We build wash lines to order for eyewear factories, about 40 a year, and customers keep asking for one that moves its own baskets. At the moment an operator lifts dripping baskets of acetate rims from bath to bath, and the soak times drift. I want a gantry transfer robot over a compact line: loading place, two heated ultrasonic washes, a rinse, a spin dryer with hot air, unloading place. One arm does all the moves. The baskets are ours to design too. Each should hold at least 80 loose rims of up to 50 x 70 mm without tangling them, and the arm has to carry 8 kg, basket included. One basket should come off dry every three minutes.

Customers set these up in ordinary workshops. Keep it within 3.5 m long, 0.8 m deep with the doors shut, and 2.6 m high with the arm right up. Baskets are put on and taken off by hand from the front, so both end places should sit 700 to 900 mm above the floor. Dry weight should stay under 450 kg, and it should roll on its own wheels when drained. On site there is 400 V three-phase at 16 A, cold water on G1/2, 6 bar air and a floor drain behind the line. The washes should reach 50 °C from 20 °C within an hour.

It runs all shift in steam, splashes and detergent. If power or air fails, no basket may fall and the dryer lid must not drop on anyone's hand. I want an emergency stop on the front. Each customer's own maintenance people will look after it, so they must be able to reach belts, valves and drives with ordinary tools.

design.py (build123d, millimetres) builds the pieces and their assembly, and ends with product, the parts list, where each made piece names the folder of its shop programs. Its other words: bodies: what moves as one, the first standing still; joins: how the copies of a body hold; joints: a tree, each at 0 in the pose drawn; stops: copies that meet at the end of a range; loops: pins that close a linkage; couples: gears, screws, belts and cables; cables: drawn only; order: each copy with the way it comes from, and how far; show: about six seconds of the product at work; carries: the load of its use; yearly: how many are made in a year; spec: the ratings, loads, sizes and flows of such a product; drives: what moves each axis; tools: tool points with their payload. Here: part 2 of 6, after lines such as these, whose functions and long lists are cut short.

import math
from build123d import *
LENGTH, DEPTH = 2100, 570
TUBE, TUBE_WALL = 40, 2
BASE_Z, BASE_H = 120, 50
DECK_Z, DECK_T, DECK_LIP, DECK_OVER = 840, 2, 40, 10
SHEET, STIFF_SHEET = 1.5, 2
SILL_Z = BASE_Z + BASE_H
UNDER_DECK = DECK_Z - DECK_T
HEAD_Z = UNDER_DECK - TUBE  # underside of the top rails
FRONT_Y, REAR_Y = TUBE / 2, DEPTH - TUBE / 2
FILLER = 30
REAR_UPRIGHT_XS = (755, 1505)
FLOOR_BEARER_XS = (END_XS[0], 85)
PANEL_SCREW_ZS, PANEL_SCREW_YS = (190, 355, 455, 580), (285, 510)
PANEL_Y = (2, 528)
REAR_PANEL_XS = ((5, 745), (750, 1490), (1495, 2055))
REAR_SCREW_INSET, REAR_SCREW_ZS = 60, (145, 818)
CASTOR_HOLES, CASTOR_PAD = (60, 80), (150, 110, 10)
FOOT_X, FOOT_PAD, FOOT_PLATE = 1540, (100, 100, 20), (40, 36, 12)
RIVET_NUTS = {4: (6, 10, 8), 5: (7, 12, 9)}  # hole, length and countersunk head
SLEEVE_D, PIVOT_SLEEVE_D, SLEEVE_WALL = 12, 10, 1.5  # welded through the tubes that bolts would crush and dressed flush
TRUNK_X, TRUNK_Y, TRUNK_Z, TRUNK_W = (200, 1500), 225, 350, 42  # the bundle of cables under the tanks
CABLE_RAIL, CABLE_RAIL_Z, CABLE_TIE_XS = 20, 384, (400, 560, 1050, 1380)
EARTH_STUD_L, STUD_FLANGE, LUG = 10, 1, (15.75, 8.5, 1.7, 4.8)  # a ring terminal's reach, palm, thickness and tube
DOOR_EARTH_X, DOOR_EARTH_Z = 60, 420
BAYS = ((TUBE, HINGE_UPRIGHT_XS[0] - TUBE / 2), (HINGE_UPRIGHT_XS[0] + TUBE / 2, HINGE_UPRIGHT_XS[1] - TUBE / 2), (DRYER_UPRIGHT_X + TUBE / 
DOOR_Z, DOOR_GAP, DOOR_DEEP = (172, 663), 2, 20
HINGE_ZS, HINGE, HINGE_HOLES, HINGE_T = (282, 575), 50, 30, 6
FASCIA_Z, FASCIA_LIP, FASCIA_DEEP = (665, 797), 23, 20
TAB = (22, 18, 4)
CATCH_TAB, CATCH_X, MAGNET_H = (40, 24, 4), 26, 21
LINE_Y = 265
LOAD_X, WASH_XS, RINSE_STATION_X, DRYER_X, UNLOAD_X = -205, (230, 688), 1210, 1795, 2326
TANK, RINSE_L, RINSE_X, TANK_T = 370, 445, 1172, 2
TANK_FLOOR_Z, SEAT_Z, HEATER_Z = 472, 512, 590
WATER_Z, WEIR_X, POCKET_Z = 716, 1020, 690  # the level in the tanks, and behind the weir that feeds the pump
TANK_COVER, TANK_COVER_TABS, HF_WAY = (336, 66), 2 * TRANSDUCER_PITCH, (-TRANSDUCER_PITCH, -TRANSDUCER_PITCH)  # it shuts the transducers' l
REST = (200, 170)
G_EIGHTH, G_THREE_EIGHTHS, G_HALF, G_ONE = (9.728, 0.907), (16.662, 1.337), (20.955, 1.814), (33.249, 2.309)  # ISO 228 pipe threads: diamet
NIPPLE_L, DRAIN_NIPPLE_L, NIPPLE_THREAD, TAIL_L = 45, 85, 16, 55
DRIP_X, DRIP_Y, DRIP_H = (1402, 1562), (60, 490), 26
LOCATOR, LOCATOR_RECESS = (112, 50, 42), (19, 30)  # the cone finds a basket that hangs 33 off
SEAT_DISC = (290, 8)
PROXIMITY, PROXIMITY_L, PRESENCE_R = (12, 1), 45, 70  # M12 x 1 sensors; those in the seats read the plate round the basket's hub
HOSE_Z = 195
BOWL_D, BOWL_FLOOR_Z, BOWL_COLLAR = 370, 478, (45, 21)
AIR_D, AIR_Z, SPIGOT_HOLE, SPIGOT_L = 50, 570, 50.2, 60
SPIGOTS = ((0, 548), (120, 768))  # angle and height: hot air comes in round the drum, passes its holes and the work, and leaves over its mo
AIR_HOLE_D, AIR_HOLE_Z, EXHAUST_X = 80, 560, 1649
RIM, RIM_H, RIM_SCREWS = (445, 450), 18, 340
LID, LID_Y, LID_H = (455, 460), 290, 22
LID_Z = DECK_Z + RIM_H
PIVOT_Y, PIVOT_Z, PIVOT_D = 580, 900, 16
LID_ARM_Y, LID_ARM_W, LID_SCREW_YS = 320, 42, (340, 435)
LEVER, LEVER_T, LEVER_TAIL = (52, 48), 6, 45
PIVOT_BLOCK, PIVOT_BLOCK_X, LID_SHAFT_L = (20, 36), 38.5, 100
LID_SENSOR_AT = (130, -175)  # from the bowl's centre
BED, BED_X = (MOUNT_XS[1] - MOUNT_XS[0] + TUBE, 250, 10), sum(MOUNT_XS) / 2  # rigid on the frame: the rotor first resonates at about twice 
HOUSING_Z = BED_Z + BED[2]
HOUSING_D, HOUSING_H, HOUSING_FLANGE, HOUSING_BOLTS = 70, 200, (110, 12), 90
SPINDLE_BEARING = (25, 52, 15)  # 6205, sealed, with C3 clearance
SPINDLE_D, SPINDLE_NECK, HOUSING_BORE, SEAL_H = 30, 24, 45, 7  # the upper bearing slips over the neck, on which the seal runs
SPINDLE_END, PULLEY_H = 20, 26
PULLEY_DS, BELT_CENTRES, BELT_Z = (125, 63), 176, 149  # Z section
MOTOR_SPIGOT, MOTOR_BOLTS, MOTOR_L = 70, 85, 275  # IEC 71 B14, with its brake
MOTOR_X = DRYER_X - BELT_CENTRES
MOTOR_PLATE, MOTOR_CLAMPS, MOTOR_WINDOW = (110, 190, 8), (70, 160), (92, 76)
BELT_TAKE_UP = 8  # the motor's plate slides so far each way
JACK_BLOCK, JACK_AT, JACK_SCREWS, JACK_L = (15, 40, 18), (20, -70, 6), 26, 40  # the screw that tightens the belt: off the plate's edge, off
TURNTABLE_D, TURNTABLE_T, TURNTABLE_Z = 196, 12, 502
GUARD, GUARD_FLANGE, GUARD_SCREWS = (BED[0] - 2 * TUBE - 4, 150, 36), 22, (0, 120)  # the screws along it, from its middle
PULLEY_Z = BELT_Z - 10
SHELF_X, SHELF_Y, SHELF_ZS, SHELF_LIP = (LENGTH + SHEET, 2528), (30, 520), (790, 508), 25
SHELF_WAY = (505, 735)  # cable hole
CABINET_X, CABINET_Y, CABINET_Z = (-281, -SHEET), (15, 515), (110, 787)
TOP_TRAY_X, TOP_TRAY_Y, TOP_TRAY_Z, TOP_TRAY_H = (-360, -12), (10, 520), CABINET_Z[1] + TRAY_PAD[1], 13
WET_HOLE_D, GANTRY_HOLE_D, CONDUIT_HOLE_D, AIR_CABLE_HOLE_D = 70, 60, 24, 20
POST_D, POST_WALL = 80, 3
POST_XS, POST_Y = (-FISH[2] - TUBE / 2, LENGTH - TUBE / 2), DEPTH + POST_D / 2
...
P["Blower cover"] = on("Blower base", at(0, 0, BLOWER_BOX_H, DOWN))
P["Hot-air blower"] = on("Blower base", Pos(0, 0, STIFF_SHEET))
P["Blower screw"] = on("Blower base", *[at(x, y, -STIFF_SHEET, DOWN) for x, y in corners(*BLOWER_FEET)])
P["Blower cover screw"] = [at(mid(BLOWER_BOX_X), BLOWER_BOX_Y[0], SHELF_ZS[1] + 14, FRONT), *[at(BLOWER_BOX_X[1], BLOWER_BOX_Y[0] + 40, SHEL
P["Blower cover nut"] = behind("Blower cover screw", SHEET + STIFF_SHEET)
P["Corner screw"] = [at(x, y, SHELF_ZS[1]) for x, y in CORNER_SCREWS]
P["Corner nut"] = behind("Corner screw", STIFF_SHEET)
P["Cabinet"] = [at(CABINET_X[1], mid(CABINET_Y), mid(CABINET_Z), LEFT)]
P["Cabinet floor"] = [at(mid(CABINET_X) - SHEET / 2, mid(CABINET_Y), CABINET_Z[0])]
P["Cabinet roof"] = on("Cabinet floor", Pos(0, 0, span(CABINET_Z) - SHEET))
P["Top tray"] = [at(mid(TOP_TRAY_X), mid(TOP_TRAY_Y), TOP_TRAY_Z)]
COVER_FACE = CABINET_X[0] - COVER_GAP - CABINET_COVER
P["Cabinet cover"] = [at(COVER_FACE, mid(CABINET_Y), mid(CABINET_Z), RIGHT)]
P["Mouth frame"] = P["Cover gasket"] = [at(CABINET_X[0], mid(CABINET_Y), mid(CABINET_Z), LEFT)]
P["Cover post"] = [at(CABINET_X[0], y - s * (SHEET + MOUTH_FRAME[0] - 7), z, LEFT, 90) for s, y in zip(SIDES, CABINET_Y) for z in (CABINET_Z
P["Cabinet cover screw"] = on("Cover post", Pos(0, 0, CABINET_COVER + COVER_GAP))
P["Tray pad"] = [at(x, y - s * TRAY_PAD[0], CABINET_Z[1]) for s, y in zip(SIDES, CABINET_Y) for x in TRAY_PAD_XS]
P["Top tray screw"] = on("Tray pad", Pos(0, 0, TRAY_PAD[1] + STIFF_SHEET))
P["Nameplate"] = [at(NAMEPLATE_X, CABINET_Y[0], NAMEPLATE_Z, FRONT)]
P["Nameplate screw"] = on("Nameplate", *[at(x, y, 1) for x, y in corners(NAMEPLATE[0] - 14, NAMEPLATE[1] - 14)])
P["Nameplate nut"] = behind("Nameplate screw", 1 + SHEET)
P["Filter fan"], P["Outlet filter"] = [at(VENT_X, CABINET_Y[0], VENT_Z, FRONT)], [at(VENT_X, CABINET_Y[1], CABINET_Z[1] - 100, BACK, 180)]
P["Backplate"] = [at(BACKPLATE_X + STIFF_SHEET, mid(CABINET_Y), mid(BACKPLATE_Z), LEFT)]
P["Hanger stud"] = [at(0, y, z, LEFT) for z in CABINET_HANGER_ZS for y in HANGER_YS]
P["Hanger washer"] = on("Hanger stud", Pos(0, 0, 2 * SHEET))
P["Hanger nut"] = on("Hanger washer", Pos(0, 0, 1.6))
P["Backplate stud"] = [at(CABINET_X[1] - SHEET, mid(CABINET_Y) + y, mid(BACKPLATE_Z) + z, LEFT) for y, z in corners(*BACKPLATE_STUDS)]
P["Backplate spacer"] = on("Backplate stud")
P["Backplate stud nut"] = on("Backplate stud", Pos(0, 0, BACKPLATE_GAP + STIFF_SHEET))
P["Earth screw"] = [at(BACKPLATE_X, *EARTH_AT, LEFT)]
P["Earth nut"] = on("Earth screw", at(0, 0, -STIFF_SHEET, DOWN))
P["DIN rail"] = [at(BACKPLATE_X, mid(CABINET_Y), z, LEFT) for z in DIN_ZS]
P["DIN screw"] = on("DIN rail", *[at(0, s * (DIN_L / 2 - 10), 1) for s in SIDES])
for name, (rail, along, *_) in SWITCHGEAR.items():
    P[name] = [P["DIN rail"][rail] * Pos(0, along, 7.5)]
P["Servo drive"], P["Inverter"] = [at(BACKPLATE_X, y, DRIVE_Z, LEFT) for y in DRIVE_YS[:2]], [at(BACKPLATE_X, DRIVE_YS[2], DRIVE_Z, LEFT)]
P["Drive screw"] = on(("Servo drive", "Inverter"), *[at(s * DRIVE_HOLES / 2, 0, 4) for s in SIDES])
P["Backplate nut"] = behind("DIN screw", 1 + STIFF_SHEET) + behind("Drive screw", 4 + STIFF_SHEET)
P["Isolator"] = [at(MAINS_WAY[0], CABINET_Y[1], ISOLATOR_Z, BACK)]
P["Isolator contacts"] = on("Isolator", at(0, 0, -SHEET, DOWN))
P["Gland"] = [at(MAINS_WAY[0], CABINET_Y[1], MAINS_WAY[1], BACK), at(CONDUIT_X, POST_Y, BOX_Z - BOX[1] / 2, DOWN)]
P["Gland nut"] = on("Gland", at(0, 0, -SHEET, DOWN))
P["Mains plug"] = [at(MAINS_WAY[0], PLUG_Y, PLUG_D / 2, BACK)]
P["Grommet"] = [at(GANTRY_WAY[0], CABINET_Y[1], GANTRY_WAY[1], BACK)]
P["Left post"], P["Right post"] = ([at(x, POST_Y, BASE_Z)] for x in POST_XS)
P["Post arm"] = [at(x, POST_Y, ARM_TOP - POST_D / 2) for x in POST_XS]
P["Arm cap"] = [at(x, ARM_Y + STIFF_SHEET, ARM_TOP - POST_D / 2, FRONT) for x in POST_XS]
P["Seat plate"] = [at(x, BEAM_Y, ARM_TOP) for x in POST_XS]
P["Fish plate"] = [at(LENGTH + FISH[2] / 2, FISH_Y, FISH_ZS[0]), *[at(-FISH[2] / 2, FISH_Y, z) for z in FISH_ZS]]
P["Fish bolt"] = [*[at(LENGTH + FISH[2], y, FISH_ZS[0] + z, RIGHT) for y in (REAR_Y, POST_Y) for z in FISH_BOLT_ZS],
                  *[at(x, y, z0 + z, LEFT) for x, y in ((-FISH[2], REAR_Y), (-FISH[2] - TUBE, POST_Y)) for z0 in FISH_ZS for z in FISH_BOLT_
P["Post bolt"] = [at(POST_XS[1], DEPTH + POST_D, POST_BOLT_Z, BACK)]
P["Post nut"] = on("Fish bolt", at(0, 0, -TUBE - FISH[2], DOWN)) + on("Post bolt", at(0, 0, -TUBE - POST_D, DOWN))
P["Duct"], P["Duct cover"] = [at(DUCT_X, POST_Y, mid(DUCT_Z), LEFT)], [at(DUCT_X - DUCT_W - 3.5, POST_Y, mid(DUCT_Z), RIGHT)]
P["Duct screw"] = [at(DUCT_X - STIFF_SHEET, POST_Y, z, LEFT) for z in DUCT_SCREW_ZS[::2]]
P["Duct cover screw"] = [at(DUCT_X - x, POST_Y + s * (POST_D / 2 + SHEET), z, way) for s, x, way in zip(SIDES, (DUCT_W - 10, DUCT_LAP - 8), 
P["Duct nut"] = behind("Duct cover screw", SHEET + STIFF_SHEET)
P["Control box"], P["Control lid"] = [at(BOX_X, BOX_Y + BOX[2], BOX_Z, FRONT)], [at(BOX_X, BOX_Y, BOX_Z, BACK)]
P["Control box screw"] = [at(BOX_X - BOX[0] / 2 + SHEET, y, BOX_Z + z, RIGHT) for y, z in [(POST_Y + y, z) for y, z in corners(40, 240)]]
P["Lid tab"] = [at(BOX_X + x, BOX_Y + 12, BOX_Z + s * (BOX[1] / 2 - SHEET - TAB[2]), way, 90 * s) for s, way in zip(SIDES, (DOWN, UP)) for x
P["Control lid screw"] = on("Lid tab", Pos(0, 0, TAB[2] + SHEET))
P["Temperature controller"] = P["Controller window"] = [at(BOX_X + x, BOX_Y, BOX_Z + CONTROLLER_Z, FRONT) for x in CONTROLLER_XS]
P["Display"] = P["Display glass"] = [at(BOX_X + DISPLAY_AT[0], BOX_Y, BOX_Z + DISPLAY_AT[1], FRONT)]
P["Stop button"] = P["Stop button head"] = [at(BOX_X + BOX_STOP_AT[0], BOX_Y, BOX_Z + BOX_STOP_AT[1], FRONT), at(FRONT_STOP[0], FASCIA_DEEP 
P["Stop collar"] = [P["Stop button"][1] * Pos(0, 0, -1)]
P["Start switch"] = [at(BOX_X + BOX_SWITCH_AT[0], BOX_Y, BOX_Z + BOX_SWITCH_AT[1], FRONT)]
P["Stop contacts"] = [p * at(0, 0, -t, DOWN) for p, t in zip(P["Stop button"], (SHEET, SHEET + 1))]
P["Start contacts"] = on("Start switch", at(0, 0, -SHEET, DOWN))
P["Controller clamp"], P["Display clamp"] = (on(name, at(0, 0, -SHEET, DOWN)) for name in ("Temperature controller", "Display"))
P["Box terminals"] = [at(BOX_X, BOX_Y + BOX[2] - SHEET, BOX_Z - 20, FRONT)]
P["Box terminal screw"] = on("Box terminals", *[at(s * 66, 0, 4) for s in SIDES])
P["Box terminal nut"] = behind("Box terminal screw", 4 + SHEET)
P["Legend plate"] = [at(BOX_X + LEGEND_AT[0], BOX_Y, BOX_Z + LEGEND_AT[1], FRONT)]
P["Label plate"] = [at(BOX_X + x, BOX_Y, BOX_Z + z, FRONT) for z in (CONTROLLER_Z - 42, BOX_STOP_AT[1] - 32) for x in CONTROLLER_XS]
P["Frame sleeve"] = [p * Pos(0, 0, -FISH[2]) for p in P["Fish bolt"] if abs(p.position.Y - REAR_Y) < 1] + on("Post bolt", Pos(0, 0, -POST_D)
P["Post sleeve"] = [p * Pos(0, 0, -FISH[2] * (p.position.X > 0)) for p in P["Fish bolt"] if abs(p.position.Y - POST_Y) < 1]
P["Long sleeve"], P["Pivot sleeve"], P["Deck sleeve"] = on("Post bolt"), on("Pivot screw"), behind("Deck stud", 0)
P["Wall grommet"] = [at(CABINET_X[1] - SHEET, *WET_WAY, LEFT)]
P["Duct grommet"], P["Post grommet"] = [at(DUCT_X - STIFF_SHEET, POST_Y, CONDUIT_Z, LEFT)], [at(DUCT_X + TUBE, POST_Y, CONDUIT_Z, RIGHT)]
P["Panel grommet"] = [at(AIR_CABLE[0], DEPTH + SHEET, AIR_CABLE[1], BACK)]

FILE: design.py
# Earth studs, each with the piece that it is welded to
EARTHED = {**{f"{door}-1": at(bay[1] - DOOR_EARTH_X, SHEET, DOOR_EARTH_Z, BACK, 90) for door, bay in zip(DOORS, BAYS)},
           **{upright: at(bay[1] + TUBE / 2, TUBE, DOOR_EARTH_Z, BACK, 90) for upright, bay in zip(("Hinge upright-1", "Hinge upright-2", "Right upright-1"), BAYS)},
           "Cross rail-5": at(FLOOR_BEARER_XS[1], 250, BASE_Z + TUBE, UP, 90), "Wash front wall-1": at(62, TANK_FRONT, 530, FRONT, -90),
           "Cabinet-1": at(CABINET_X[1] - SHEET, 445, 230, LEFT, 180), "Cabinet cover-1": at(COVER_FACE + SHEET, 445, 400, RIGHT)}
P["Earth stud"] = list(EARTHED.values())
P["Earth lug"] = on("Earth stud", Pos(0, 0, STUD_FLANGE))
P["Earth stud nut"] = on("Earth lug", Pos(0, 0, LUG[2]))

# Beam
P["Beam"] = [at(BEAM_X[0], BEAM_Y, BEAM_Z + BEAM_H / 2)]
P["Beam screw"] = on("Seat plate", *[at(s * k * SEAT_PITCH, 0, 0, DOWN) for s in SIDES for k in (1, 2, 3)])
P["Beam nut"] = on("Beam screw", Pos(0, 0, -SEAT_PLATE[2] - SLOT_LIP))
P["End plate"] = [at(x + s * END_PLATE_T / 2, BEAM_Y, BEAM_Z) for s, x in zip(SIDES, BEAM_X)]
P["End screw"] = [at(x + s * END_PLATE_T, BEAM_Y, z, way) for s, x, way in zip(SIDES, BEAM_X, (LEFT, RIGHT)) for z in SLOT_ZS]
P["Buffer"] = [at(x, BEAM_Y, WHEEL_Z, way) for x, way in zip(BEAM_X, (RIGHT, LEFT))]
TRAVEL_RACK_L = TRAVEL_RACK_TEETH * TOOTH_PITCH
P["Travel rack"] = [at(TRAVEL_RACK_X, BEAM_BACK + TRAVEL_RACK / 2, TRAVEL_RACK_Z)]
P["Travel rack screw"] = on("Travel rack", *[at((k + 0.5) * TRAVEL_RACK_L / RACK_SCREWS, TRAVEL_RACK / 2 - 6.5, RACK_HOLE, BACK) for k in range(RACK_SCREWS)])
P["Rack dowel"] = [at(p.position.X + RACK_DOWEL_X, BEAM_BACK + RACK_DOWEL[2], SLOT_ZS[1], FRONT) for p in P["Travel rack screw"][::2]]
P["Home flag"] = [at(HOME_FLAG_X, BEAM_Y, BEAM_Z - STIFF_SHEET)]
P["Home flag screw"] = on("Home flag", *[at(s * 11.5, 0, 0, DOWN) for s in SIDES])
P["Limit flag"] = [at(x, BEAM_BACK, SLOT_ZS[2], BACK) for x in LIMIT_FLAG_XS]
P["Limit flag screw"] = on("Limit flag", Pos(0, 0, 6))
P["Slot nut"] = on("Travel rack screw", Pos(0, 0, 6.5 - TRAVEL_RACK - SLOT_LIP)) + on("Limit flag", Pos(0, 0, -SLOT_LIP)) + on("Home flag screw", Pos(0, 0, -STIFF_SHEET - SLOT_LIP))
P["Chain tray"] = [at(mid(TRAY_X), CHAIN_Y, TRAY_Z)]
P["Tray foot"] = [at(x, CHAIN_Y + (TRAY_FOOT[1] - TRAY_W) / 2, ARM_TOP + TRAY_FOOT[0] / 2) for x in POST_XS]
P["Tray screw"] = on("Tray foot", *[at(0, y, TRAY_FOOT[0] / 2) for y in TRAY_SCREW_YS])
P["Chain fixed end"], P["Chain link"] = [at(CHAIN_X, CHAIN_Y, CHAIN_Z)], []
for turn in CHAIN_TURNS:
    P["Chain link"].append((P["Chain link"][-1] * Pos(CHAIN_PITCH, 0, 0) if P["Chain link"] else P["Chain fixed end"][0]) * Rot(0, -turn, 0))
CHAIN_END = (P["Chain link"][-1] * Pos(CHAIN_PITCH, 0, 0)).position
P["Chain moving end"] = [at(*CHAIN_END)]
P["Chain tie"] = [P[end][0] * Pos(SADDLE_X, 0, 0) for end in ("Chain fixed end", "Chain moving end")]
P["Chain fixed screw"], P["Chain moving screw"] = (on(end, *[at(CHAIN_BOLT, s * 25, -CHAIN_SOLE - t, DOWN) for s in SIDES]) for end, t in (("Chain fixed end", STIFF_SHEET), ("Chain moving end", CHAIN_BRACKET_T)))

# Rivet nuts. For each screw that goes into one: what lies under its head, and the tubes that hold the nuts
RIVETED = {"Rivet nut": {"Hinge frame screw": (HINGE_T, ["Hinge upright", "Right upright"]), "Generator screw": (2, ["Generator rail"] * 2), "Pump screw": (4, ["Pump rail"]), "Cylinder foot screw": (4 + SHEET, ["Cylinder rail"]),
                         "Shelf screw": (STIFF_SHEET + SHEET, ["Hanger rail"])},
           "Post rivet nut": {"Duct screw": (STIFF_SHEET, ["Left post"]), "Control box screw": (SHEET, ["Left post"]), "Tray screw": (TRAY_FOOT[0], ["Post arm"])},
           "Small rivet nut": {"Panel screw": (SHEET, ["Right upright"] * len(PANEL_SCREW_ZS) + ["End rail"] * len(PANEL_SCREW_YS)), "Rear screw": (SHEET, ["Rear base rail", "Rear top rail"] * 6), "Air valve screw": (22 + SHEET, ["Cylinder rail"]),
                               "Regulator screw": (3 + SHEET, ["Cylinder rail"])}}
for nut, screws in RIVETED.items():
    P[nut] = [p for screw, (stack, _) in screws.items() for p in on(screw, Pos(0, 0, -stack))]

# Carriage
REAR_FACE = REAR_PLATE_Y + PLATE_T
P["Front plate"], P["Rear plate"] = [at(CARRIAGE_X, FRONT_PLATE_Y + PLATE_T, CARRIAGE_Z, FRONT)], [at(CARRIAGE_X, REAR_FACE, mid(REAR_PLATE_Z), FRONT)]
P["Carriage cover"] = [at(CARRIAGE_X, COVER_Y, CARRIAGE_Z, BACK)]
P["Cover screw"] = [at(CARRIAGE_X + s * COVER[0] / 2, FRONT_PLATE_Y + PLATE_T / 2, CARRIAGE_Z + k * COVER_SCREW_PITCH, way) for s, way in zip(SIDES, (LEFT, RIGHT)) for k in (-1, 0, 1)]
P["Wheel axle"] = P["Wheel"] = P["Bearing spacer"] = P["Axle sleeve"] = [at(x, BEAM_Y, WHEEL_Z, BACK) for x in WHEEL_XS]
P["Wheel bearing inner"] = P["Wheel bearing outer"] = on("Wheel", Pos(0, 0, -WHEEL_W / 2), Pos(0, 0, WHEEL_W / 2 - WHEEL_BEARING[2]))
P["Tie bar"] = [at(x, BEAM_Y, TIE_Z, BACK) for x in TIE_XS]
P["Front tie screw"], P["Rear tie screw"] = (on("Tie bar", at(0, 0, s * (SPAN / 2 + PLATE_T), way)) for s, way in zip(SIDES, (DOWN, UP)))
P["Axle washer"] = [p for s, way in zip(SIDES, (DOWN, UP)) for p in on("Wheel axle", at(0, 0, s * (SPAN / 2 + PLATE_T), way))]
P["Axle screw"] = on("Axle washer", Pos(0, 0, LARGE_WASHER[1]))
P["Roller block"] = [at(x, BEAM_Y + s * (BEAM_W + ROLLER_D) / 2, z, UP, 90 - 90 * s) for s in SIDES for x in ROLLER_XS for z in ROLLER_ZS]
P["Roller block screw"] = on("Roller block", *[at(s * 13, PLATE_GAP - ROLLER_D / 2 + PLATE_T, ROLLER_BLOCK[2] / 2, BACK) for s in SIDES])
P["Roller lock screw"] = on("Roller block", at(0, 4 + 10, ROLLER_BLOCK[2] / 2, BACK))
P["Roller stud"] = P["Roller"] = on("Roller block", at(0, 0, 0, DOWN)) + [at(x, REAR_PLATE_Y - 8, TRAVEL_RACK_Z - ROLLER_D / 2, FRONT) for x in KEEPER_XS]
P["Roller nut"] = behind("Roller stud", ROLLER_BLOCK[2])
P["Keeper spacer"] = [at(x, REAR_PLATE_Y, TRAVEL_RACK_Z - ROLLER_D / 2, FRONT) for x in KEEPER_XS]
P["Lift mount"] = [at(LIFT_PINION[0], FRONT_PLATE_Y, LIFT_PINION[1], FRONT)]
P["Lift mount washer"] = on("Lift mount", *[at(x, y, -PLATE_T, DOWN) for x, y in corners(*LIFT_MOUNT_HOLES)])
P["Lift mount screw"] = on("Lift mount washer", Pos(0, 0, MOUNT_WASHER[1]))
AXES = ("Travel", "Lift")
GEARBOX_PLACES = (at(TRAVEL_PINION[0], REAR_FACE, TRAVEL_PINION[1], FRONT), P["Lift mount"][0])
for axis, place, length in zip(AXES, GEARBOX_PLACES, GEARBOX_LS):
    P[f"{axis} gearbox"] = P[f"{axis} gearbox output"] = P[f"{axis} gearbox input"] = [place]
    P[f"{axis} servo"] = P[f"{axis} servo rotor"] = [place * Pos(0, 0, -length)]
P["Travel gearbox screw"], P["Lift gearbox screw"] = (on(f"{axis} gearbox", *[at(x, y, t) for x, y in square_on(GEARBOX_BOLTS)]) for axis, t in zip(AXES, (PLATE_T, LIFT_MOUNT[2])))
P["Servo screw"] = on(("Travel servo", "Lift servo"), *[at(x, y, -7, DOWN) for x, y in square_on(SERVO_BOLTS)])
P["Hub screw"] = on(("Travel servo", "Lift servo"), at(HUB_SCREW[0], 4, HUB_SCREW[1], BACK))
P["Pinion"] = [place * Pos(0, 0, PLATE_T + 1) for place in GEARBOX_PLACES]
P["Pinion key"] = on(("Travel gearbox", "Lift gearbox"), at(SHAFT_D / 2 - 3, 0, 23, RIGHT))
P["Pinion screw"] = on("Pinion", at(0, SHAFT_D / 2 + 6, PINION_HUB[1] / 2, BACK))
P["Rail block"] = [at(MAST_X, MAST_BACK, z, BACK) for z in BLOCK_ZS]
P["Rail block screw"] = on("Rail block", *[at(x, y, BLOCK[2] + PLATE_T) for x, y in corners(*BLOCK_HOLES)])
P["Stop block"] = [at(MAST_X, FRONT_PLATE_Y, z, FRONT) for z in STOP_BLOCK_ZS]

P["Stop block screw"] = on("Stop block", *[at(s * STOP_SCREWS / 2, 0, -PLATE_T, DOWN) for s in SIDES])
LIFT_SENSOR_X = MAST_X - MAST / 2 - SENSOR[0] / 2 - 1
P["Sensor"] = [*[at(LIFT_SENSOR_X, FRONT_PLATE_Y, z, FRONT) for z in LIFT_SENSOR_ZS], *[at(CARRIAGE_X + x, REAR_PLATE_Y, z, FRONT, 180 * (x < 0)) for x, z in ((-SENSOR_X, HOME_SENSOR_Z), (-SENSOR_X, SLOT_ZS[2]), (SENSOR_X, SLOT_ZS[2]))]]
P["Sensor screw"] = on("Sensor", *[at(x, 0, SENSOR[2] - 4) for x in (-9, 0)])
P["Carriage board"] = [at(BOARD_AT[0], FRONT_PLATE_Y - BOARD_GAP, BOARD_AT[1], FRONT)]
P["Board spacer"] = on("Carriage board", *[at(x, y, -BOARD_GAP) for x, y in corners(*BOARD_HOLES)])
P["Board screw"] = on("Board spacer", Pos(0, 0, BOARD_GAP + BOARD[2]))
P["Chain bracket"] = [at(CHAIN_END.X + CHAIN_BOLT, REAR_FACE, CHAIN_END.Z - CHAIN_SOLE)]
P["Chain bracket screw"] = on("Chain bracket", *[at(x, CHAIN_BRACKET_T, -28, BACK) for x in (-21, 3)])

# Mast and head
P["Mast"] = [at(MAST_X, LINE_Y, MAST_Z[0])]
P["Mast cap"] = [at(MAST_X, LINE_Y, MAST_Z[1])]
P["Mast cap screw"] = on("Mast cap", *[at(s * MAST_SCREWS / 2, s * MAST_SCREWS / 2, 4) for s in SIDES])
P["Lift rail"] = [at(MAST_X, MAST_BACK, RAIL_TOP - RAIL_L / 2, BACK)]
P["Lift rail screw"] = on("Lift rail", *[at(0, k * RAIL_PITCH, RAIL[1] - 4.5) for k in range(-10, 11)])
P["Rail stop"] = on("Lift rail", *[Pos(0, s * (RAIL_L + RAIL_STOP[1]) / 2, 0) for s in SIDES])
P["Rail stop screw"] = on("Rail stop", *[at(s * 6, 0, RAIL_STOP[2]) for s in SIDES])
P["Lift rack"] = [at(MAST_X - MAST / 2, LIFT_RACK_Y, LIFT_RACK_Z, LEFT)]
P["Lift rack screw"] = [at(MAST_X + MAST / 2, LIFT_RACK_Y, RAIL_TOP - RAIL_L / 2 + (k + 0.5) * RAIL_PITCH, RIGHT) for k in (-10, -5, 0, 5, 9)]
P["Hood"] = [at(MAST_X, LINE_Y, MAST_Z[0], DOWN)]
P["Hood screw"] = on("Hood", *[at(x, y, HOOD_T) for x, y in corners(MAST_SCREWS, MAST_SCREWS)])
P["Jaw"] = [at(MAST_X, LINE_Y, FORK_Z, UP, a) for a in (0, 180)]
P["Jaw screw"] = on("Jaw", *[at(s * JAW_SCREWS / 2, HOOD[1] / 2, JAW_H / 2, BACK) for s in SIDES])

# Baskets and their seats
P["Load seat"], P["Unload seat"] = [at(LOAD_X, LINE_Y, TOP_TRAY_Z + STIFF_SHEET)], [at(UNLOAD_X, LINE_Y, SHELF_ZS[0])]
P["Locator"] = [at(x, LINE_Y, SEAT_Z) for x in (*WASH_XS, RINSE_STATION_X)] + on(("Load seat", "Unload seat"), Pos(0, 0, SEAT_DISC[1]))
P["Locator washer"] = on("Locator", Pos(0, 0, LOCATOR[2] - LOCATOR_RECESS[1]))
LOCATOR_SCREWS = on("Locator washer", Pos(0, 0, LARGE_WASHER[1]))
P["Locator screw"], P["Seat screw"] = LOCATOR_SCREWS[:3], LOCATOR_SCREWS[3:]
P["Locator nut"] = on("Basket rest", Pos(0, 0, TANK_T)) + on(("Load seat", "Unload seat"), at(0, 0, -STIFF_SHEET, DOWN))
P["Seat sensor"] = on(("Load seat", "Unload seat"), Pos(0, PRESENCE_R, SEAT_DISC[1] - 1))
P["Lid sensor"] = [at(DRYER_X + LID_SENSOR_AT[0], LINE_Y + LID_SENSOR_AT[1], LID_Z - 1)]
P["Proximity nut"] = behind("Seat sensor", SEAT_DISC[1] - 1 + STIFF_SHEET) + behind("Lid sensor", RIM_H - 1 + DECK_T)
P["Roof grommet"], P["Shelf grommet"] = [at(LOAD_X, LINE_Y + PRESENCE_R, CABINET_Z[1])], [at(LENGTH + SHEET, *SHELF_WAY, RIGHT)]
BASKETS = [P["Locator"][k] * Rot(0, 0, a) for k, a in ((3, 80), (0, 0), (2, 0), (4, 10))]
P["Basket base"] = P["Basket hub"] = P["Bail"] = P["Centre tube"] = P["Stem"] = P["Knob"] = BASKETS
P["Hoop"] = on("Bail", *[at(0, 0, z, UP, 45) for z in HOOP_ZS])
P["Basket stay"] = on("Bail", *[Rot(0, 0, 90 * s) for s in SIDES])
P["Carrier"] = on("Bail", *[at(0, 0, z, UP, 180 / PEGS) for z in CARRIER_ZS])
P["Knob nut"] = on("Knob", at(0, 0, KNOB_FOOT, DOWN))
P["Spectacle rims"] = on("Carrier", *[at(0, 0, BASKET_T, UP, 360 * k / PEGS) for k in range(PEGS)])


# ---------------------------------------------------------------- features
CORNER_GAP = 0.2  # between the flanges of a folded box, whose corners are then welded shut and dressed; the beads aren't drawn
CUT = Mode.SUBTRACT


def block(xs, ys, zs, mode=Mode.ADD):
    """A box between these limits; a single number is a size about the origin."""
    xs, ys, zs = (v if isinstance(v, tuple) else (-v / 2, v / 2) for v in (xs, ys, zs))
    with Locations((mid(xs), mid(ys), mid(zs))):
        Box(span(xs), span(ys), span(zs), mode=mode)


def rod(d, z0, z1, mode=Mode.ADD, places=((0, 0, 0),)):
    with Locations(*places):
        with Locations((0, 0, (z0 + z1) / 2)):
            Cylinder(d / 2, abs(z1 - z0), mode=mode)


def hexagon(af, z0, z1, mode=Mode.ADD):
    with BuildSketch(Plane.XY.offset(z0)) as flats:
        RegularPolygon(af / 2, 6, major_radius=False)
    extrude(flats.sketch, amount=z1 - z0, mode=mode)


def slab(length, width, radius, z0, z1, mode=Mode.ADD, places=((0, 0),)):
    with BuildSketch(Plane.XY.offset(z0)) as outline:
        with Locations(*places):
            RectangleRounded(length, width, radius)
    extrude(outline.sketch, amount=z1 - z0, mode=mode)


def turned(profile, mode=Mode.ADD):
    """Revolves a closed outline of (radius, z) about z."""
    with BuildSketch(Plane.XZ) as section:
        Polygon(*profile, align=None)
    revolve(section.sketch, Axis.Z, mode=mode)


def tube(plane, w, h, wall, start, end):
    """Rectangular tube along the plane's normal."""
    with BuildSketch(plane.offset(start)) as section:
        RectangleRounded(w, h, 1.5 * wall)
        RectangleRounded(w - 2 * wall, h - 2 * wall, 0.5 * wall, mode=CUT)
    extrude(section.sketch, amount=end - start)


def local(name, places):
    home = PLACES[name][0].inverse()
    return [home * p for p in (on(places) if isinstance(places[0], str) else places)]


def holes(name, places, d, start, end):
    """Holes in the named piece for the fasteners at these places, from start to end under their heads."""
    rod(d, -start, -end, CUT, local(name, places))


def blind_threads(name, places, d, start, depth):
    holes(name, places, d, start, start + depth)
    holes(name, places, d - PITCH[d], start, start + depth + 2.5 * PITCH[d])


def countersinks(name, places, d):
    with Locations(*local(name, places)):
        Cone(d / 2, 1.12 * d, 0.62 * d, align=(Align.CENTER, Align.CENTER, Align.MAX), mode=CUT)


def folded_section(points, t):
    """The section of a sheet that follows a line of points, with its thickness to their left and an inside radius of t."""
    line = [Vector(*p) for p in points]
    ways = [(b - a).normalized() for a, b in zip(line, line[1:])]
    lefts = [Vector(-w.Y, w.X) for w in ways]
    back = [p + (a + b) * (t / (1 + a.dot(b))) for p, a, b in zip(line, lefts[:1] + lefts, lefts + lefts[-1:])]
    with BuildSketch() as section:
        Polygon(*[(p.X, p.Y) for p in line + back[::-1]], align=None)
        for k in range(1, len(line) - 1):
            outer, inner = (line[k], back[k]) if ways[k - 1].cross(ways[k]).Z > 0 else (back[k], line[k])
            for corner, radius in ((inner, t), (outer, 2 * t)):
                fillet(section.vertices().sort_by_distance(corner)[0], radius)
    return section.sketch


def folded(plane, points, t, start, end):
    extrude(plane.offset(start) * folded_section(points, t), amount=end - start, dir=plane.z_dir)


def pan(length, width, t, left=0, right=0, near=0, far=0):
    """Sheet with its outer face on z = 0 and flanges folded up to these heights at -x, +x, -y and +y; corners are relieved."""
    xs = (-length / 2 + 2 * t * bool(left), length / 2 - 2 * t * bool(right))
    ys = (-width / 2 + 2 * t * bool(near), width / 2 - 2 * t * bool(far))
    relief = t / 2
    block(xs, ys, (0, t))
    for high, s, x in zip((left, right), SIDES, xs):
        if high:
            folded(Plane.XZ, [(x - s, 0), (s * length / 2, 0), (s * length / 2, high)][::s], t, -ys[1] + relief * bool(far), -ys[0] - relief * bool(near))
            block((s * length / 2, s * (length / 2 - t)), (ys[0] - (t - CORNER_GAP) * bool(near), ys[1] + (t - CORNER_GAP) * bool(far)), (2 * t, high))
    for high, s, y in zip((near, far), SIDES, ys):
        if high:
            folded(Plane.YZ, [(y - s, 0), (s * width / 2, 0), (s * width / 2, high)][::s], t, xs[0] + relief * bool(left), xs[1] - relief * bool(right))
            block(length, (s * width / 2, s * (width / 2 - t)), (2 * t, high))
    for i, x, a in zip(SIDES, xs, (left, right)):
        for j, y, b in zip(SIDES, ys, (near, far)):
            if a and b:
                block((x, x - i * relief), (y, y - j * relief), (0, t), CUT)


# ---------------------------------------------------------------- frame
UPRIGHT_H, CROSS_L = HEAD_Z - SILL_Z, DEPTH - 2 * TUBE


def long_rail(high):
    tube(Plane.YZ, TUBE, high, TUBE_WALL, 0, LENGTH)


def upright():
    tube(Plane.XY, TUBE, TUBE, TUBE_WALL, 0, UPRIGHT_H)


def cross_rail():
    tube(Plane.XZ, TUBE, TUBE, TUBE_WALL, -CROSS_L / 2, CROSS_L / 2)


def rivet_holes(name):
    for nut, d in zip(RIVETED, (5, 5, 4)):
        hole, _, head = RIVET_NUTS[d]
        holes(name, [nut], hole, 0, POST_WALL + 1)
        with Locations(*local(name, [nut])):
            Cone(hole / 2, head / 2, (head - hole) / 2, align=(Align.CENTER, Align.CENTER, Align.MAX), mode=CUT)


def clinch_holes(name, nuts, d):
    holes(name, [nuts], CLINCH[d][0], 0, STIFF_SHEET)


def sleeve_holes(name, sleeves, d=SLEEVE_D, through=TUBE):
    holes(name, [sleeves], d + 0.1, 0, through)


def make_bolt_sleeve():
    return sleeve(SLEEVE_D, SLEEVE_D - 2 * SLEEVE_WALL, -TUBE, 0)


def make_long_sleeve():
    return sleeve(SLEEVE_D, SLEEVE_D - 2 * SLEEVE_WALL, -POST_D, 0)


def make_deck_sleeve():
    return sleeve(SLEEVE_D, SLEEVE_D - 2 * TUBE_WALL, -TUBE, 0)


def make_pivot_sleeve():
    return sleeve(PIVOT_SLEEVE_D, PIVOT_SLEEVE_D - 2 * SLEEVE_WALL, -TUBE, 0)


def make_front_base_rail():
    with BuildPart() as rail:
        long_rail(BASE_H)
        holes("Front base rail", ["Foot plate"], 14, -FOOT_PLATE[2] - 3, -FOOT_PLATE[2])
    return rail.part


def make_rear_base_rail():
    with BuildPart() as rail:
        long_rail(BASE_H)
        holes("Rear base rail", ["Foot plate"], 14, -FOOT_PLATE[2] - 3, -FOOT_PLATE[2])
        rivet_holes("Rear base rail")
    return rail.part


def make_front_top_rail():
    with BuildPart() as rail:
        long_rail(TUBE)
        sleeve_holes("Front top rail", "Deck sleeve")
    return rail.part


def make_rear_top_rail():
    with BuildPart() as rail:
        long_rail(TUBE)
        rivet_holes("Rear top rail")
        sleeve_holes("Rear top rail", "Deck sleeve")
        sleeve_holes("Rear top rail", "Pivot sleeve", PIVOT_SLEEVE_D)
    return rail.part


def make_plain_upright():
    with BuildPart() as post:
        upright()
    return post.part


def make_right_upright():
    with BuildPart() as post:
        upright()
        rivet_holes("Right upright")
    return post.part


def make_hinge_upright():
    with BuildPart() as post:
        upright()
        rivet_holes("Hinge upright")
    return post.part


def make_left_post_upright():
    with BuildPart() as post:
        upright()
        sleeve_holes("Left post upright", "Frame sleeve")
    return post.part


def make_right_post_upright():
    with BuildPart() as post:
        upright()
        sleeve_holes("Right post upright", "Frame sleeve")
    return post.part


def make_filler():
    with BuildPart() as filler:
        tube(Plane.XY, FILLER, FILLER, TUBE_WALL, 0, UPRIGHT_H)
    return filler.part


def make_cross_rail():
    with BuildPart() as rail:
        cross_rail()
    return rail.part


def make_generator_rail():
    with BuildPart() as rail:
        cross_rail()
        rivet_holes("Generator rail")
    return rail.part


def make_pump_rail():
    with BuildPart() as rail:
        cross_rail()
        rivet_holes("Pump rail")
    return rail.part


def make_mount_rail():
    with BuildPart() as rail:
        cross_rail()
        sleeve_holes("Mount rail", "Frame sleeve")
    return rail.part


def make_end_rail():
    with BuildPart() as rail:
        cross_rail()
        rivet_holes("End rail")
    return rail.part


def make_hanger_rail():
    with BuildPart() as rail:
        cross_rail()
        rivet_holes("Hanger rail")
    return rail.part


def make_cylinder_rail():
    with BuildPart() as rail:
        tube(Plane.YZ, TUBE, TUBE, TUBE_WALL, 0, LENGTH - TUBE - REAR_UPRIGHT_XS[1] - TUBE / 2)
        rivet_holes("Cylinder rail")
    return rail.part


def make_cable_rail():
    with BuildPart() as rail:
        tube(Plane.YZ, CABLE_RAIL, CABLE_RAIL, TUBE_WALL, 0, span(TRUNK_X))
    return rail.part


def make_cable_hanger():
    with BuildPart() as hanger:
        tube(Plane.XY, CABLE_RAIL, CABLE_RAIL, TUBE_WALL, 0, HEAD_Z - CABLE_RAIL_Z - CABLE_RAIL / 2)
    return hanger.part


def make_castor_pad():
    with BuildPart() as pad:
        slab(*CASTOR_PAD[:2], 6, 0, CASTOR_PAD[2])
        holes("Castor pad", ["Castor screw"], 8, 0, 3 + CASTOR_PAD[2])
    return pad.part


def make_foot_plate():
    with BuildPart() as plate:
        slab(*FOOT_PLATE[:2], 4, 0, FOOT_PLATE[2])
        rod(12, 0, FOOT_PLATE[2], CUT)
    return plate.part


def make_tab():
    with BuildPart() as tab:
        block(TAB[0], TAB[1], (0, TAB[2]))
        rod(4, 0, TAB[2], CUT)
    return tab.part


def make_catch_tab():
    with BuildPart() as tab:
        block((-CATCH_X, CATCH_TAB[0] - CATCH_X), CATCH_TAB[1], (0, CATCH_TAB[2]))
        rod(4, 0, CATCH_TAB[2], CUT)
    return tab.part


# ---------------------------------------------------------------- doors, fascias and panels
def door(k):
    with BuildPart() as leaf:
        pan(span(BAYS[k]) - 2 * DOOR_GAP, span(DOOR_Z), SHEET, *[DOOR_DEEP] * 4)
        holes(DOORS[k], P["Door nut"][4 * k:4 * k + 4], CLINCH[5][0], 0, SHEET)
        holes(DOORS[k], ["Handle screw"], CLEAR[6], 0, SHEET)
    return leaf.part


def make_left_door():
    return door(0)


def make_middle_door():
    return door(1)


def make_right_door():
    return door(2)


def fascia(k):
    rim, floor = span(FASCIA_Z) / 2, FASCIA_DEEP - SHEET
    with BuildPart() as panel:
        line = [(0, rim), (0, rim - FASCIA_LIP), (floor, rim - FASCIA_LIP), (floor, FASCIA_LIP - rim), (0, FASCIA_LIP - rim), (0, -rim)]
        folded(Plane.YZ, line, SHEET, 1 - span(BAYS[k]) / 2, span(BAYS[k]) / 2 - 1)
        holes(FASCIAS[k], ["Fascia screw"], CLEAR[4], 0, SHEET)
        holes(FASCIAS[k], P["Stop button"][1:], STOP_HOLE, 0, 4)
    return panel.part


def make_left_fascia():
    return fascia(0)


def make_middle_fascia():
    return fascia(1)


def make_right_fascia():
    return fascia(2)


def make_left_panel():
    with BuildPart() as panel:
        pan(HEAD_Z - BASE_Z, span(PANEL_Y), SHEET, near=14)
        holes("Left panel", ["Hanger stud"], CLEAR[8], -SHEET, 0)
        holes("Left panel", ["Wall grommet"], WET_HOLE_D, 0, 2 * SHEET)
    return panel.part


def make_right_panel():
    with BuildPart() as panel:
        slab(HEAD_Z - BASE_Z, span(PANEL_Y), 2, 0, SHEET)
        holes("Right panel", ["Panel screw"], CLEAR[4], 0, SHEET)
        holes("Right panel", ["Shelf screw"], CLEAR[5], 0, 4)
        holes("Right panel", ["Air grommet"], AIR_HOLE_D, 0, SHEET)
        holes("Right panel", ["Shelf grommet"], AIR_CABLE_HOLE_D, 0, SHEET)
    return panel.part


def rear_panel(k):
    name = REAR_PANELS[k]
    with BuildPart() as panel:
        slab(span(REAR_PANEL_XS[k]), span(REAR_SCREW_ZS) + 30, 3, 0, SHEET)
        holes(name, ["Rear screw", "Air valve screw", "Regulator screw"], CLEAR[4], 0, 25)
        holes(name, ["Cylinder foot screw"], CLEAR[5], 0, 6)
        holes(name, ["Fill valve"], 30, -DEPTH, 0)
        holes(name, [at(p.position.X, DEPTH, HOSE_Z, FRONT) for p in P["Drain nipple"]], HOSE_D + 14, 0, SHEET)
        holes(name, ["Overflow nipple"], HOSE_D + 14, -DEPTH, 0)
        holes(name, [at(EXHAUST_X, DEPTH, SPIGOTS[1][1], FRONT)], AIR_D + 14, 0, SHEET)
        holes(name, ["Panel grommet"], AIR_CABLE_HOLE_D, 0, SHEET)
    return panel.part


def make_wash_rear_panel():
    return rear_panel(0)


def make_rinse_rear_panel():
    return rear_panel(1)


def make_dryer_rear_panel():
    return rear_panel(2)


# ---------------------------------------------------------------- deck and tanks
def make_deck():
    with BuildPart() as deck:
        pan(LENGTH + 2 * DECK_OVER, DEPTH + DECK_OVER, DECK_T, left=DECK_LIP, right=DECK_LIP, far=DECK_LIP)
        for x, length in zip(TANK_XS, (TANK, TANK, RINSE_L)):
            slab(length, TANK, TANK_T, 0, DECK_T, CUT, [(x - LENGTH / 2, (DEPTH - DECK_OVER) / 2 - LINE_Y)])
        holes("Deck", [at(DRYER_X, LINE_Y, DECK_Z)], BOWL_D, 0, DECK_T)
        holes("Deck", ["Rim screw"], CLEAR[5], 0, DECK_T)
        holes("Deck", ["Proximity nut"], PROXIMITY[0] + 1, 0, DECK_T)
        holes("Deck", ["Pivot screw"], CLEAR[6], TUBE, TUBE + DECK_T)
    return deck.part


def make_drip_tray():
    with BuildPart() as tray:
        pan(span(DRIP_X), span(DRIP_Y), SHEET, near=DRIP_H, far=DRIP_H)
        fillet(tray.edges().filter_by(Axis.Y).group_by(Axis.Z)[-1].group_by(Axis.X)[0].sort_by(Axis.Y)[0], 12)
    return tray.part


def spigot_d(thread):
    return round(thread[0]) - 4


def tank_wall(name, length):
    """The back and the left side of a tank; turned round, its front and right side."""
    with BuildPart() as wall:
        x, y = length / 2 + TANK_T, TANK / 2 + TANK_T
        folded(Plane.XY, [(x, y), (-x, y), (-x, -TANK / 2)], TANK_T, 0, UNDER_DECK - TANK_FLOOR_Z)
        holes(name, P["Fill nipple"][:WALL_PORTS], spigot_d(G_HALF) + 0.3, 0, TANK_T)
        holes(name, ["Overflow nipple"], spigot_d(G_ONE) + 0.3, 0, TANK_T)
        holes(name, ["Level switch", "Bath probe"], 17, 0, TANK_T)
    return wall.part


def make_wash_rear_wall():
    return tank_wall("Wash rear wall", TANK)


def make_wash_front_wall():
    return tank_wall("Wash front wall", TANK)


def make_rinse_rear_wall():
    return tank_wall("Rinse rear wall", RINSE_L)


def make_rinse_front_wall():
    return tank_wall("Rinse front wall", RINSE_L)


def tank_floor(name, length):
    with BuildPart() as floor:
        slab(length + 8, TANK + 8, 4, 0, TANK_T)
        holes(name, ["Drain nipple"], spigot_d(G_ONE) + 0.3, 0, TANK_T)
        holes(name, P["Fill nipple"][WALL_PORTS:], spigot_d(G_HALF) + 0.3, 0, TANK_T)
    return floor.part


def make_wash_floor():
    return tank_floor("Wash floor", TANK)


def make_rinse_floor():
    return tank_floor("Rinse floor", RINSE_L)


def make_weir():
    with BuildPart() as weir:
        block(WATER_Z - TANK_FLOOR_Z, TANK, (0, TANK_T))
    return weir.part


def make_basket_rest():
    with BuildPart() as rest:
        pan(*REST, TANK_T, near=SEAT_Z - TANK_FLOOR_Z, far=SEAT_Z - TANK_FLOOR_Z)
        rod(CLINCH[6][0], 0, TANK_T, CUT)
        rod(24, 0, TANK_T, CUT, corners(140, 110))  # they let the sound through
    return rest.part


def make_transducer_cover():
    name, (wide, deep) = "Transducer cover", TANK_COVER
    with BuildPart() as cover:
        pan(wide, wide, SHEET, *[deep - 0.5] * 4)
        holes(name, ["Drain nipple"], 37, -deep, 0)
        holes(name, ["Lead grommet"], AIR_CABLE_HOLE_D, 0, SHEET)
        holes(name, ["Transducer cover screw"], CLEAR[4], 0, SHEET)
        with GridLocations(20, 1, 9, 1):
            block(4, 100, (0, SHEET), CUT)  # air passes, and no finger
    return cover.part


def nipple_outline(thread, long):
    r, root, start = thread[0] / 2, thread[0] / 2 - 0.7 * thread[1], long - NIPPLE_THREAD
    return [(spigot_d(thread) / 2, -TANK_T), (spigot_d(thread) / 2, 0), (r, 0), (r, start - 5), (root, start - 5), (root, start), (r, start), (r, long - 1.5), (r - 1.5, long)]


def nipple(thread, long=NIPPLE_L):
    bore = spigot_d(thread) / 2 - 2
    with BuildPart() as pipe:
        turned([(bore, -TANK_T), *nipple_outline(thread, long), (bore, long)])
    return pipe.part


def make_drain_nipple():
    return nipple(G_ONE, DRAIN_NIPPLE_L)


def make_overflow_nipple():
    return nipple(G_ONE)


def make_fill_nipple():
    return nipple(G_HALF)


def make_locator():
    with BuildPart() as locator:
        turned([(0, 0), (LOCATOR[0] / 2, 0), (LOCATOR[0] / 2, 3), (LOCATOR[1] / 2, LOCATOR[2]), (0, LOCATOR[2])])
        rod(CLEAR[6], 0, LOCATOR[2], CUT)
        rod(LOCATOR_RECESS[0], LOCATOR[2] - LOCATOR_RECESS[1], LOCATOR[2], CUT)
    return locator.part


def make_seat_disc():
    with BuildPart() as disc:
        rod(SEAT_DISC[0], 0, SEAT_DISC[1])
        rod(CLEAR[6], 0, SEAT_DISC[1], CUT)
        rod(PROXIMITY[0], 0, SEAT_DISC[1], CUT, [(0, PRESENCE_R)])
    return disc.part


# ---------------------------------------------------------------- dryer
SEAM = 0.1  # the gap of a rolled shell's seam, in degrees


def shell(radius, t, high):
    """Sheet rolled to this inside radius, its seam at -x."""
    with BuildSketch(Plane.XZ.rotated((0, 0, 180 + SEAM / 2))) as section:
        with Locations((radius + t / 2, high / 2)):
            Rectangle(t, high)
    revolve(section.sketch, Axis.Z, 360 - SEAM)


def make_bowl():
    with BuildPart() as bowl:
        shell(BOWL_D / 2, TANK_T, UNDER_DECK - BOWL_FLOOR_Z)
        holes("Bowl", ["Air spigot"], SPIGOT_HOLE, -20, 10)
    return bowl.part


def make_bowl_floor():
    with BuildPart() as floor:
        rod(BOWL_D + 12, 0, TANK_T)
        rod(BOWL_COLLAR[0] - 2 * TUBE_WALL, 0, TANK_T, CUT)
        holes("Bowl floor", ["Drain nipple"], spigot_d(G_ONE) + 0.3, 0, TANK_T)
    return floor.part


def sleeve(outside, inside, z0, z1):
    with BuildPart() as part:
        rod(outside, z0, z1)
        rod(inside, z0, z1, CUT)
    return part.part


def make_bowl_collar():
    return sleeve(BOWL_COLLAR[0], BOWL_COLLAR[0] - 2 * TUBE_WALL, 0, BOWL_COLLAR[1])


def make_air_spigot():
    return sleeve(AIR_D, AIR_D - 2 * TUBE_WALL, 0, SPIGOT_L)


def make_dryer_rim():
    with BuildPart() as rim:
        slab(*RIM, 8, 0, RIM_H)
        rod(BOWL_D, 0, RIM_H, CUT, [(0, LINE_Y - LID_Y)])
        blind_threads("Dryer rim", ["Rim screw"], 5, DECK_T, 12)
        holes("Dryer rim", ["Lid sensor"], PROXIMITY[0], -1, RIM_H)
    return rim.part


def make_lid_pan():
    with BuildPart() as lid:
        pan(*LID, SHEET, *[LID_H - SHEET] * 4)
        holes("Lid pan", ["Lid screw"], CLEAR[6], 0, SHEET)
    return lid.part


def make_lid_top():
    with BuildPart() as top:
        slab(*LID, 1, 0, SHEET)
        holes("Lid top", ["Lid screw"], CLEAR[6], 0, LID_H)
    return top.part


LID_ARM_R = PIVOT_Z - LID_Z - LID_H


def make_lid_arm():
    nose = LID_ARM_Y - PIVOT_Y
    with BuildPart() as arm:
        with BuildSketch(Plane.YZ) as side:
            with Locations((nose / 2, 0)):
                Rectangle(-nose, 2 * LID_ARM_R)
            fillet(side.vertices().group_by(Axis.X)[0].sort_by(Axis.Y)[-1], 1.7 * LID_ARM_R)
            Circle(LID_ARM_R)
            Circle(PIVOT_D / 2, mode=CUT)
        extrude(amount=LID_ARM_W / 2, both=True)
        holes("Lid arm", ["Lever bolt"], CLEAR[8], 0, 2 * LEVER_X)
        blind_threads("Lid arm", ["Lid screw"], 6, LID_H, 16)
        rod(6, 0, LID_ARM_R, CUT)
    return arm.part


def make_lid_lever():
    with BuildPart() as lever:
        with BuildSketch(Plane.YZ) as side:
            SlotCenterPoint((-LEVER_TAIL / 2, 0), (0, 0), 28)
            SlotCenterPoint((LEVER[0] / 2, LEVER[1] / 2), LEVER, 24)
            Circle(17)
            Circle(PIVOT_D / 2 + 0.1, mode=CUT)
        extrude(amount=LEVER_T / 2, both=True)
        holes("Lid lever", ["Lever bolt"], CLEAR[8], 0, 2 * LEVER_X)
        holes("Lid lever", ["Rod bolt"], 10.2, 0, 2 * LEVER_X)
    return lever.part


def make_pivot_block():
    r, foot, low = PIVOT_BLOCK[1] / 2, REAR_Y - PIVOT_Y, DECK_Z - PIVOT_Z
    with BuildPart() as stand:
        with BuildSketch(Plane.YZ) as side:
            Polygon((foot - r, low), (foot + r, low), (foot + r, low + 12), (r, -r), (r, 0), (0, r), (-r, r), (foot - r, low + 36), align=None)
            fillet(side.vertices().sort_by_distance((foot + r, low + 12))[0], 10)
            Circle(r)
            Circle(PIVOT_D / 2 + 1, mode=CUT)
        extrude(amount=PIVOT_BLOCK[0] / 2, both=True)
        blind_threads("Pivot block", ["Pivot screw"], 6, TUBE + DECK_T, 16)
    return stand.part


FIT = 0.02  # what a sliding seat takes off its shaft


def make_lid_shaft():
    with BuildPart() as shaft:
        rod(PIVOT_D - FIT, -LID_SHAFT_L / 2, LID_SHAFT_L / 2, places=[Rot(*RIGHT)])
        chamfer(shaft.edges().filter_by(GeomType.CIRCLE), 1)
        blind_threads("Lid shaft", ["Shaft bolt"], 8, 2, 17)
    return shaft.part


def make_rod_spacer():
    return sleeve(14, 10.2, 0, LID_ARM_W / 2 - 7)


def make_dryer_bed():
    with BuildPart() as bed:
        slab(*BED[:2], 10, 0, BED[2])
        holes("Dryer bed", ["Spindle"], SPINDLE_BEARING[1] - 5, 0, BED[2])
        slab(*MOTOR_WINDOW, 6, 0, BED[2], CUT, [(MOTOR_X - BED_X, 0)])  # the motor's pulley and screws pass
        holes("Dryer bed", ["Bed screw"], CLEAR[8], 0, BED[2])
        holes("Dryer bed", HOUSING_SEATS + P["Motor clamp washer"], 6, 0, HOUSING_FLANGE[1] + BED[2])
        holes("Dryer bed", ["Jack block screw"], 5, 0, JACK_BLOCK[2] + BED[2])
        holes("Dryer bed", ["Guard screw"], CLEAR[4], 0, BED[2])
    return bed.part


def make_motor_plate():  # it is clamped and jacked from above, through the door
    with BuildPart() as plate:
        with BuildSketch():
            RectangleRounded(*MOTOR_PLATE[:2], 6)
            Circle(MOTOR_SPIGOT / 2 + 0.15, mode=CUT)
            with Locations(*corners(*MOTOR_CLAMPS)):
                SlotCenterToCenter(2 * BELT_TAKE_UP, MOTOR_PLATE[2], mode=CUT)
        extrude(amount=MOTOR_PLATE[2])
        rod(CLEAR[6], 0, MOTOR_PLATE[2], CUT, square_on(MOTOR_BOLTS))
    return plate.part


def make_jack_block():
    with BuildPart() as jack:
        block(JACK_BLOCK[0], JACK_BLOCK[1], (0, JACK_BLOCK[2]))
        holes("Jack block", ["Jack block screw"], CLEAR[5], 0, JACK_BLOCK[2])
        holes("Jack block", ["Jack screw"], 6, 0, JACK_L)
    return jack.part


def make_belt_guard():  # it hangs under the bed, and the bed's rails close its ends
    half = [(GUARD[1] / 2, -GUARD[2]), (GUARD[1] / 2, -SHEET), (GUARD[1] / 2 + GUARD_FLANGE, -SHEET)]
    with BuildPart() as guard:
        folded(Plane.YZ, [*[(-y, z) for y, z in half[::-1]], *half], SHEET, -GUARD[0] / 2, GUARD[0] / 2)
        clinch_holes("Belt guard", "Guard nut", 4)
    return guard.part


HOUSING_PRESS, JOURNAL_PRESS, WHEEL_PRESS = 0.025, 0.01, 0.09  # the bearings' interference: N7, k5, and in acetal; shoulders hold each ring as well


def make_spindle_housing():
    r, seat, wide = HOUSING_D / 2, (SPINDLE_BEARING[1] - HOUSING_PRESS) / 2, SPINDLE_BEARING[2]
    with BuildPart() as housing:
        turned([(seat + 0.5, 0), (HOUSING_FLANGE[0] / 2, 0), (HOUSING_FLANGE[0] / 2, HOUSING_FLANGE[1]), (r, HOUSING_FLANGE[1]), (r, HOUSING_H), (seat + 0.5, HOUSING_H), (seat, HOUSING_H - 0.5),
                (seat, UPPER_BEARING_Z), (HOUSING_BORE / 2, UPPER_BEARING_Z), (HOUSING_BORE / 2, wide), (seat, wide), (seat, 0.5)])
        holes("Spindle housing", HOUSING_SEATS, CLEAR[6], 0, HOUSING_FLANGE[1])
    return housing.part


def keyseat(name, keys, width, length):
    with Locations(*local(name, keys)):
        with Locations((0, 0, width / 2)):
            Box(length - width, width, width, mode=CUT)
            rod(width, -width / 2, width / 2, CUT, [(s * (length - width) / 2, 0) for s in SIDES])


SPINDLE_ZS = (PULLEY_Z - HOUSING_Z + 0.5, PULLEY_Z + PULLEY_H - HOUSING_Z, TURNTABLE_Z - HOUSING_Z, TURNTABLE_TOP - HOUSING_Z - 0.5)


def spindle_outline():
    end, seat, (z0, z1, z2, z3) = (SPINDLE_END - FIT) / 2, (SPINDLE_BEARING[0] + JOURNAL_PRESS) / 2, SPINDLE_ZS
    neck, seat_top = SPINDLE_NECK / 2, UPPER_BEARING_Z + SPINDLE_BEARING[2]
    return [(end - 1, z0), (end, z0 + 1), (end, z1), (seat - 0.5, z1), (seat, z1 + 0.5), (seat, SPINDLE_BEARING[2]), (SPINDLE_D / 2, SPINDLE_BEARING[2]), (SPINDLE_D / 2, UPPER_BEARING_Z), (seat, UPPER_BEARING_Z),
            (seat, seat_top), (neck, seat_top + 1.5), (neck, z2 - 0.5), (neck - 0.5, z2), (end, z2), (end, z3 - 1), (end - 1, z3)]


def make_spindle():
    with BuildPart() as spindle:
        turned([(0, SPINDLE_ZS[0]), *spindle_outline(), (0, SPINDLE_ZS[3])])
        keyseat("Spindle", ["Spindle key"], 6, 20)
        blind_threads("Spindle", SPINDLE_SEATS, 6, 2.5, 16)
    return spindle.part


KEYWAY = {SPINDLE_END: (6, 12.8), SHAFT_D: (5, 9.3)}  # DIN 6885: width, and its floor from the axis


def keyed_bore(d, high):
    rod(d, 0, high, CUT)
    block((0, KEYWAY[d][1]), KEYWAY[d][0], (0, high), CUT)


GROOVE_W, GROOVE_TOP, GROOVE_DEEP, PULLEY_RIM, PULLEY_HUB = 8.5, 2.5, 10, 18, 36  # ISO 4183, section Z: 8.5 wide on the pitch line, which lies 2.5 under the rim
GROOVE_ANGLES, BELT_H = dict(zip(PULLEY_DS, (38, 34))), 6  # ISO 4183: the belt's flanks close as it bends, the more on the small pulley


def groove_width(pitch_d, deep):
    """So far under the pulley's rim."""
    return GROOVE_W + 2 * (GROOVE_TOP - deep) * math.tan(math.radians(GROOVE_ANGLES[pitch_d] / 2))


def pulley(pitch_d, bore):
    r, z, mouth, floor = pitch_d / 2 + GROOVE_TOP, BELT_Z - PULLEY_Z, groove_width(pitch_d, 0) / 2, groove_width(pitch_d, GROOVE_DEEP) / 2
    turned([(0, 0), (r, 0), (r, z - mouth), (r - GROOVE_DEEP, z - floor), (r - GROOVE_DEEP, z + floor), (r, z + mouth), (r, PULLEY_RIM), (PULLEY_HUB / 2, PULLEY_RIM), (PULLEY_HUB / 2, PULLEY_H), (0, PULLEY_H)])
    keyed_bore(bore, PULLEY_H)


def make_spindle_pulley():
    with BuildPart() as wheel:
        pulley(PULLEY_DS[0], SPINDLE_END)
    return wheel.part


def make_motor_pulley():
    with BuildPart() as wheel:
        pulley(PULLEY_DS[1], SHAFT_D)
        holes("Motor pulley", ["Motor pulley screw"], 5, -5, 10)
    return wheel.part
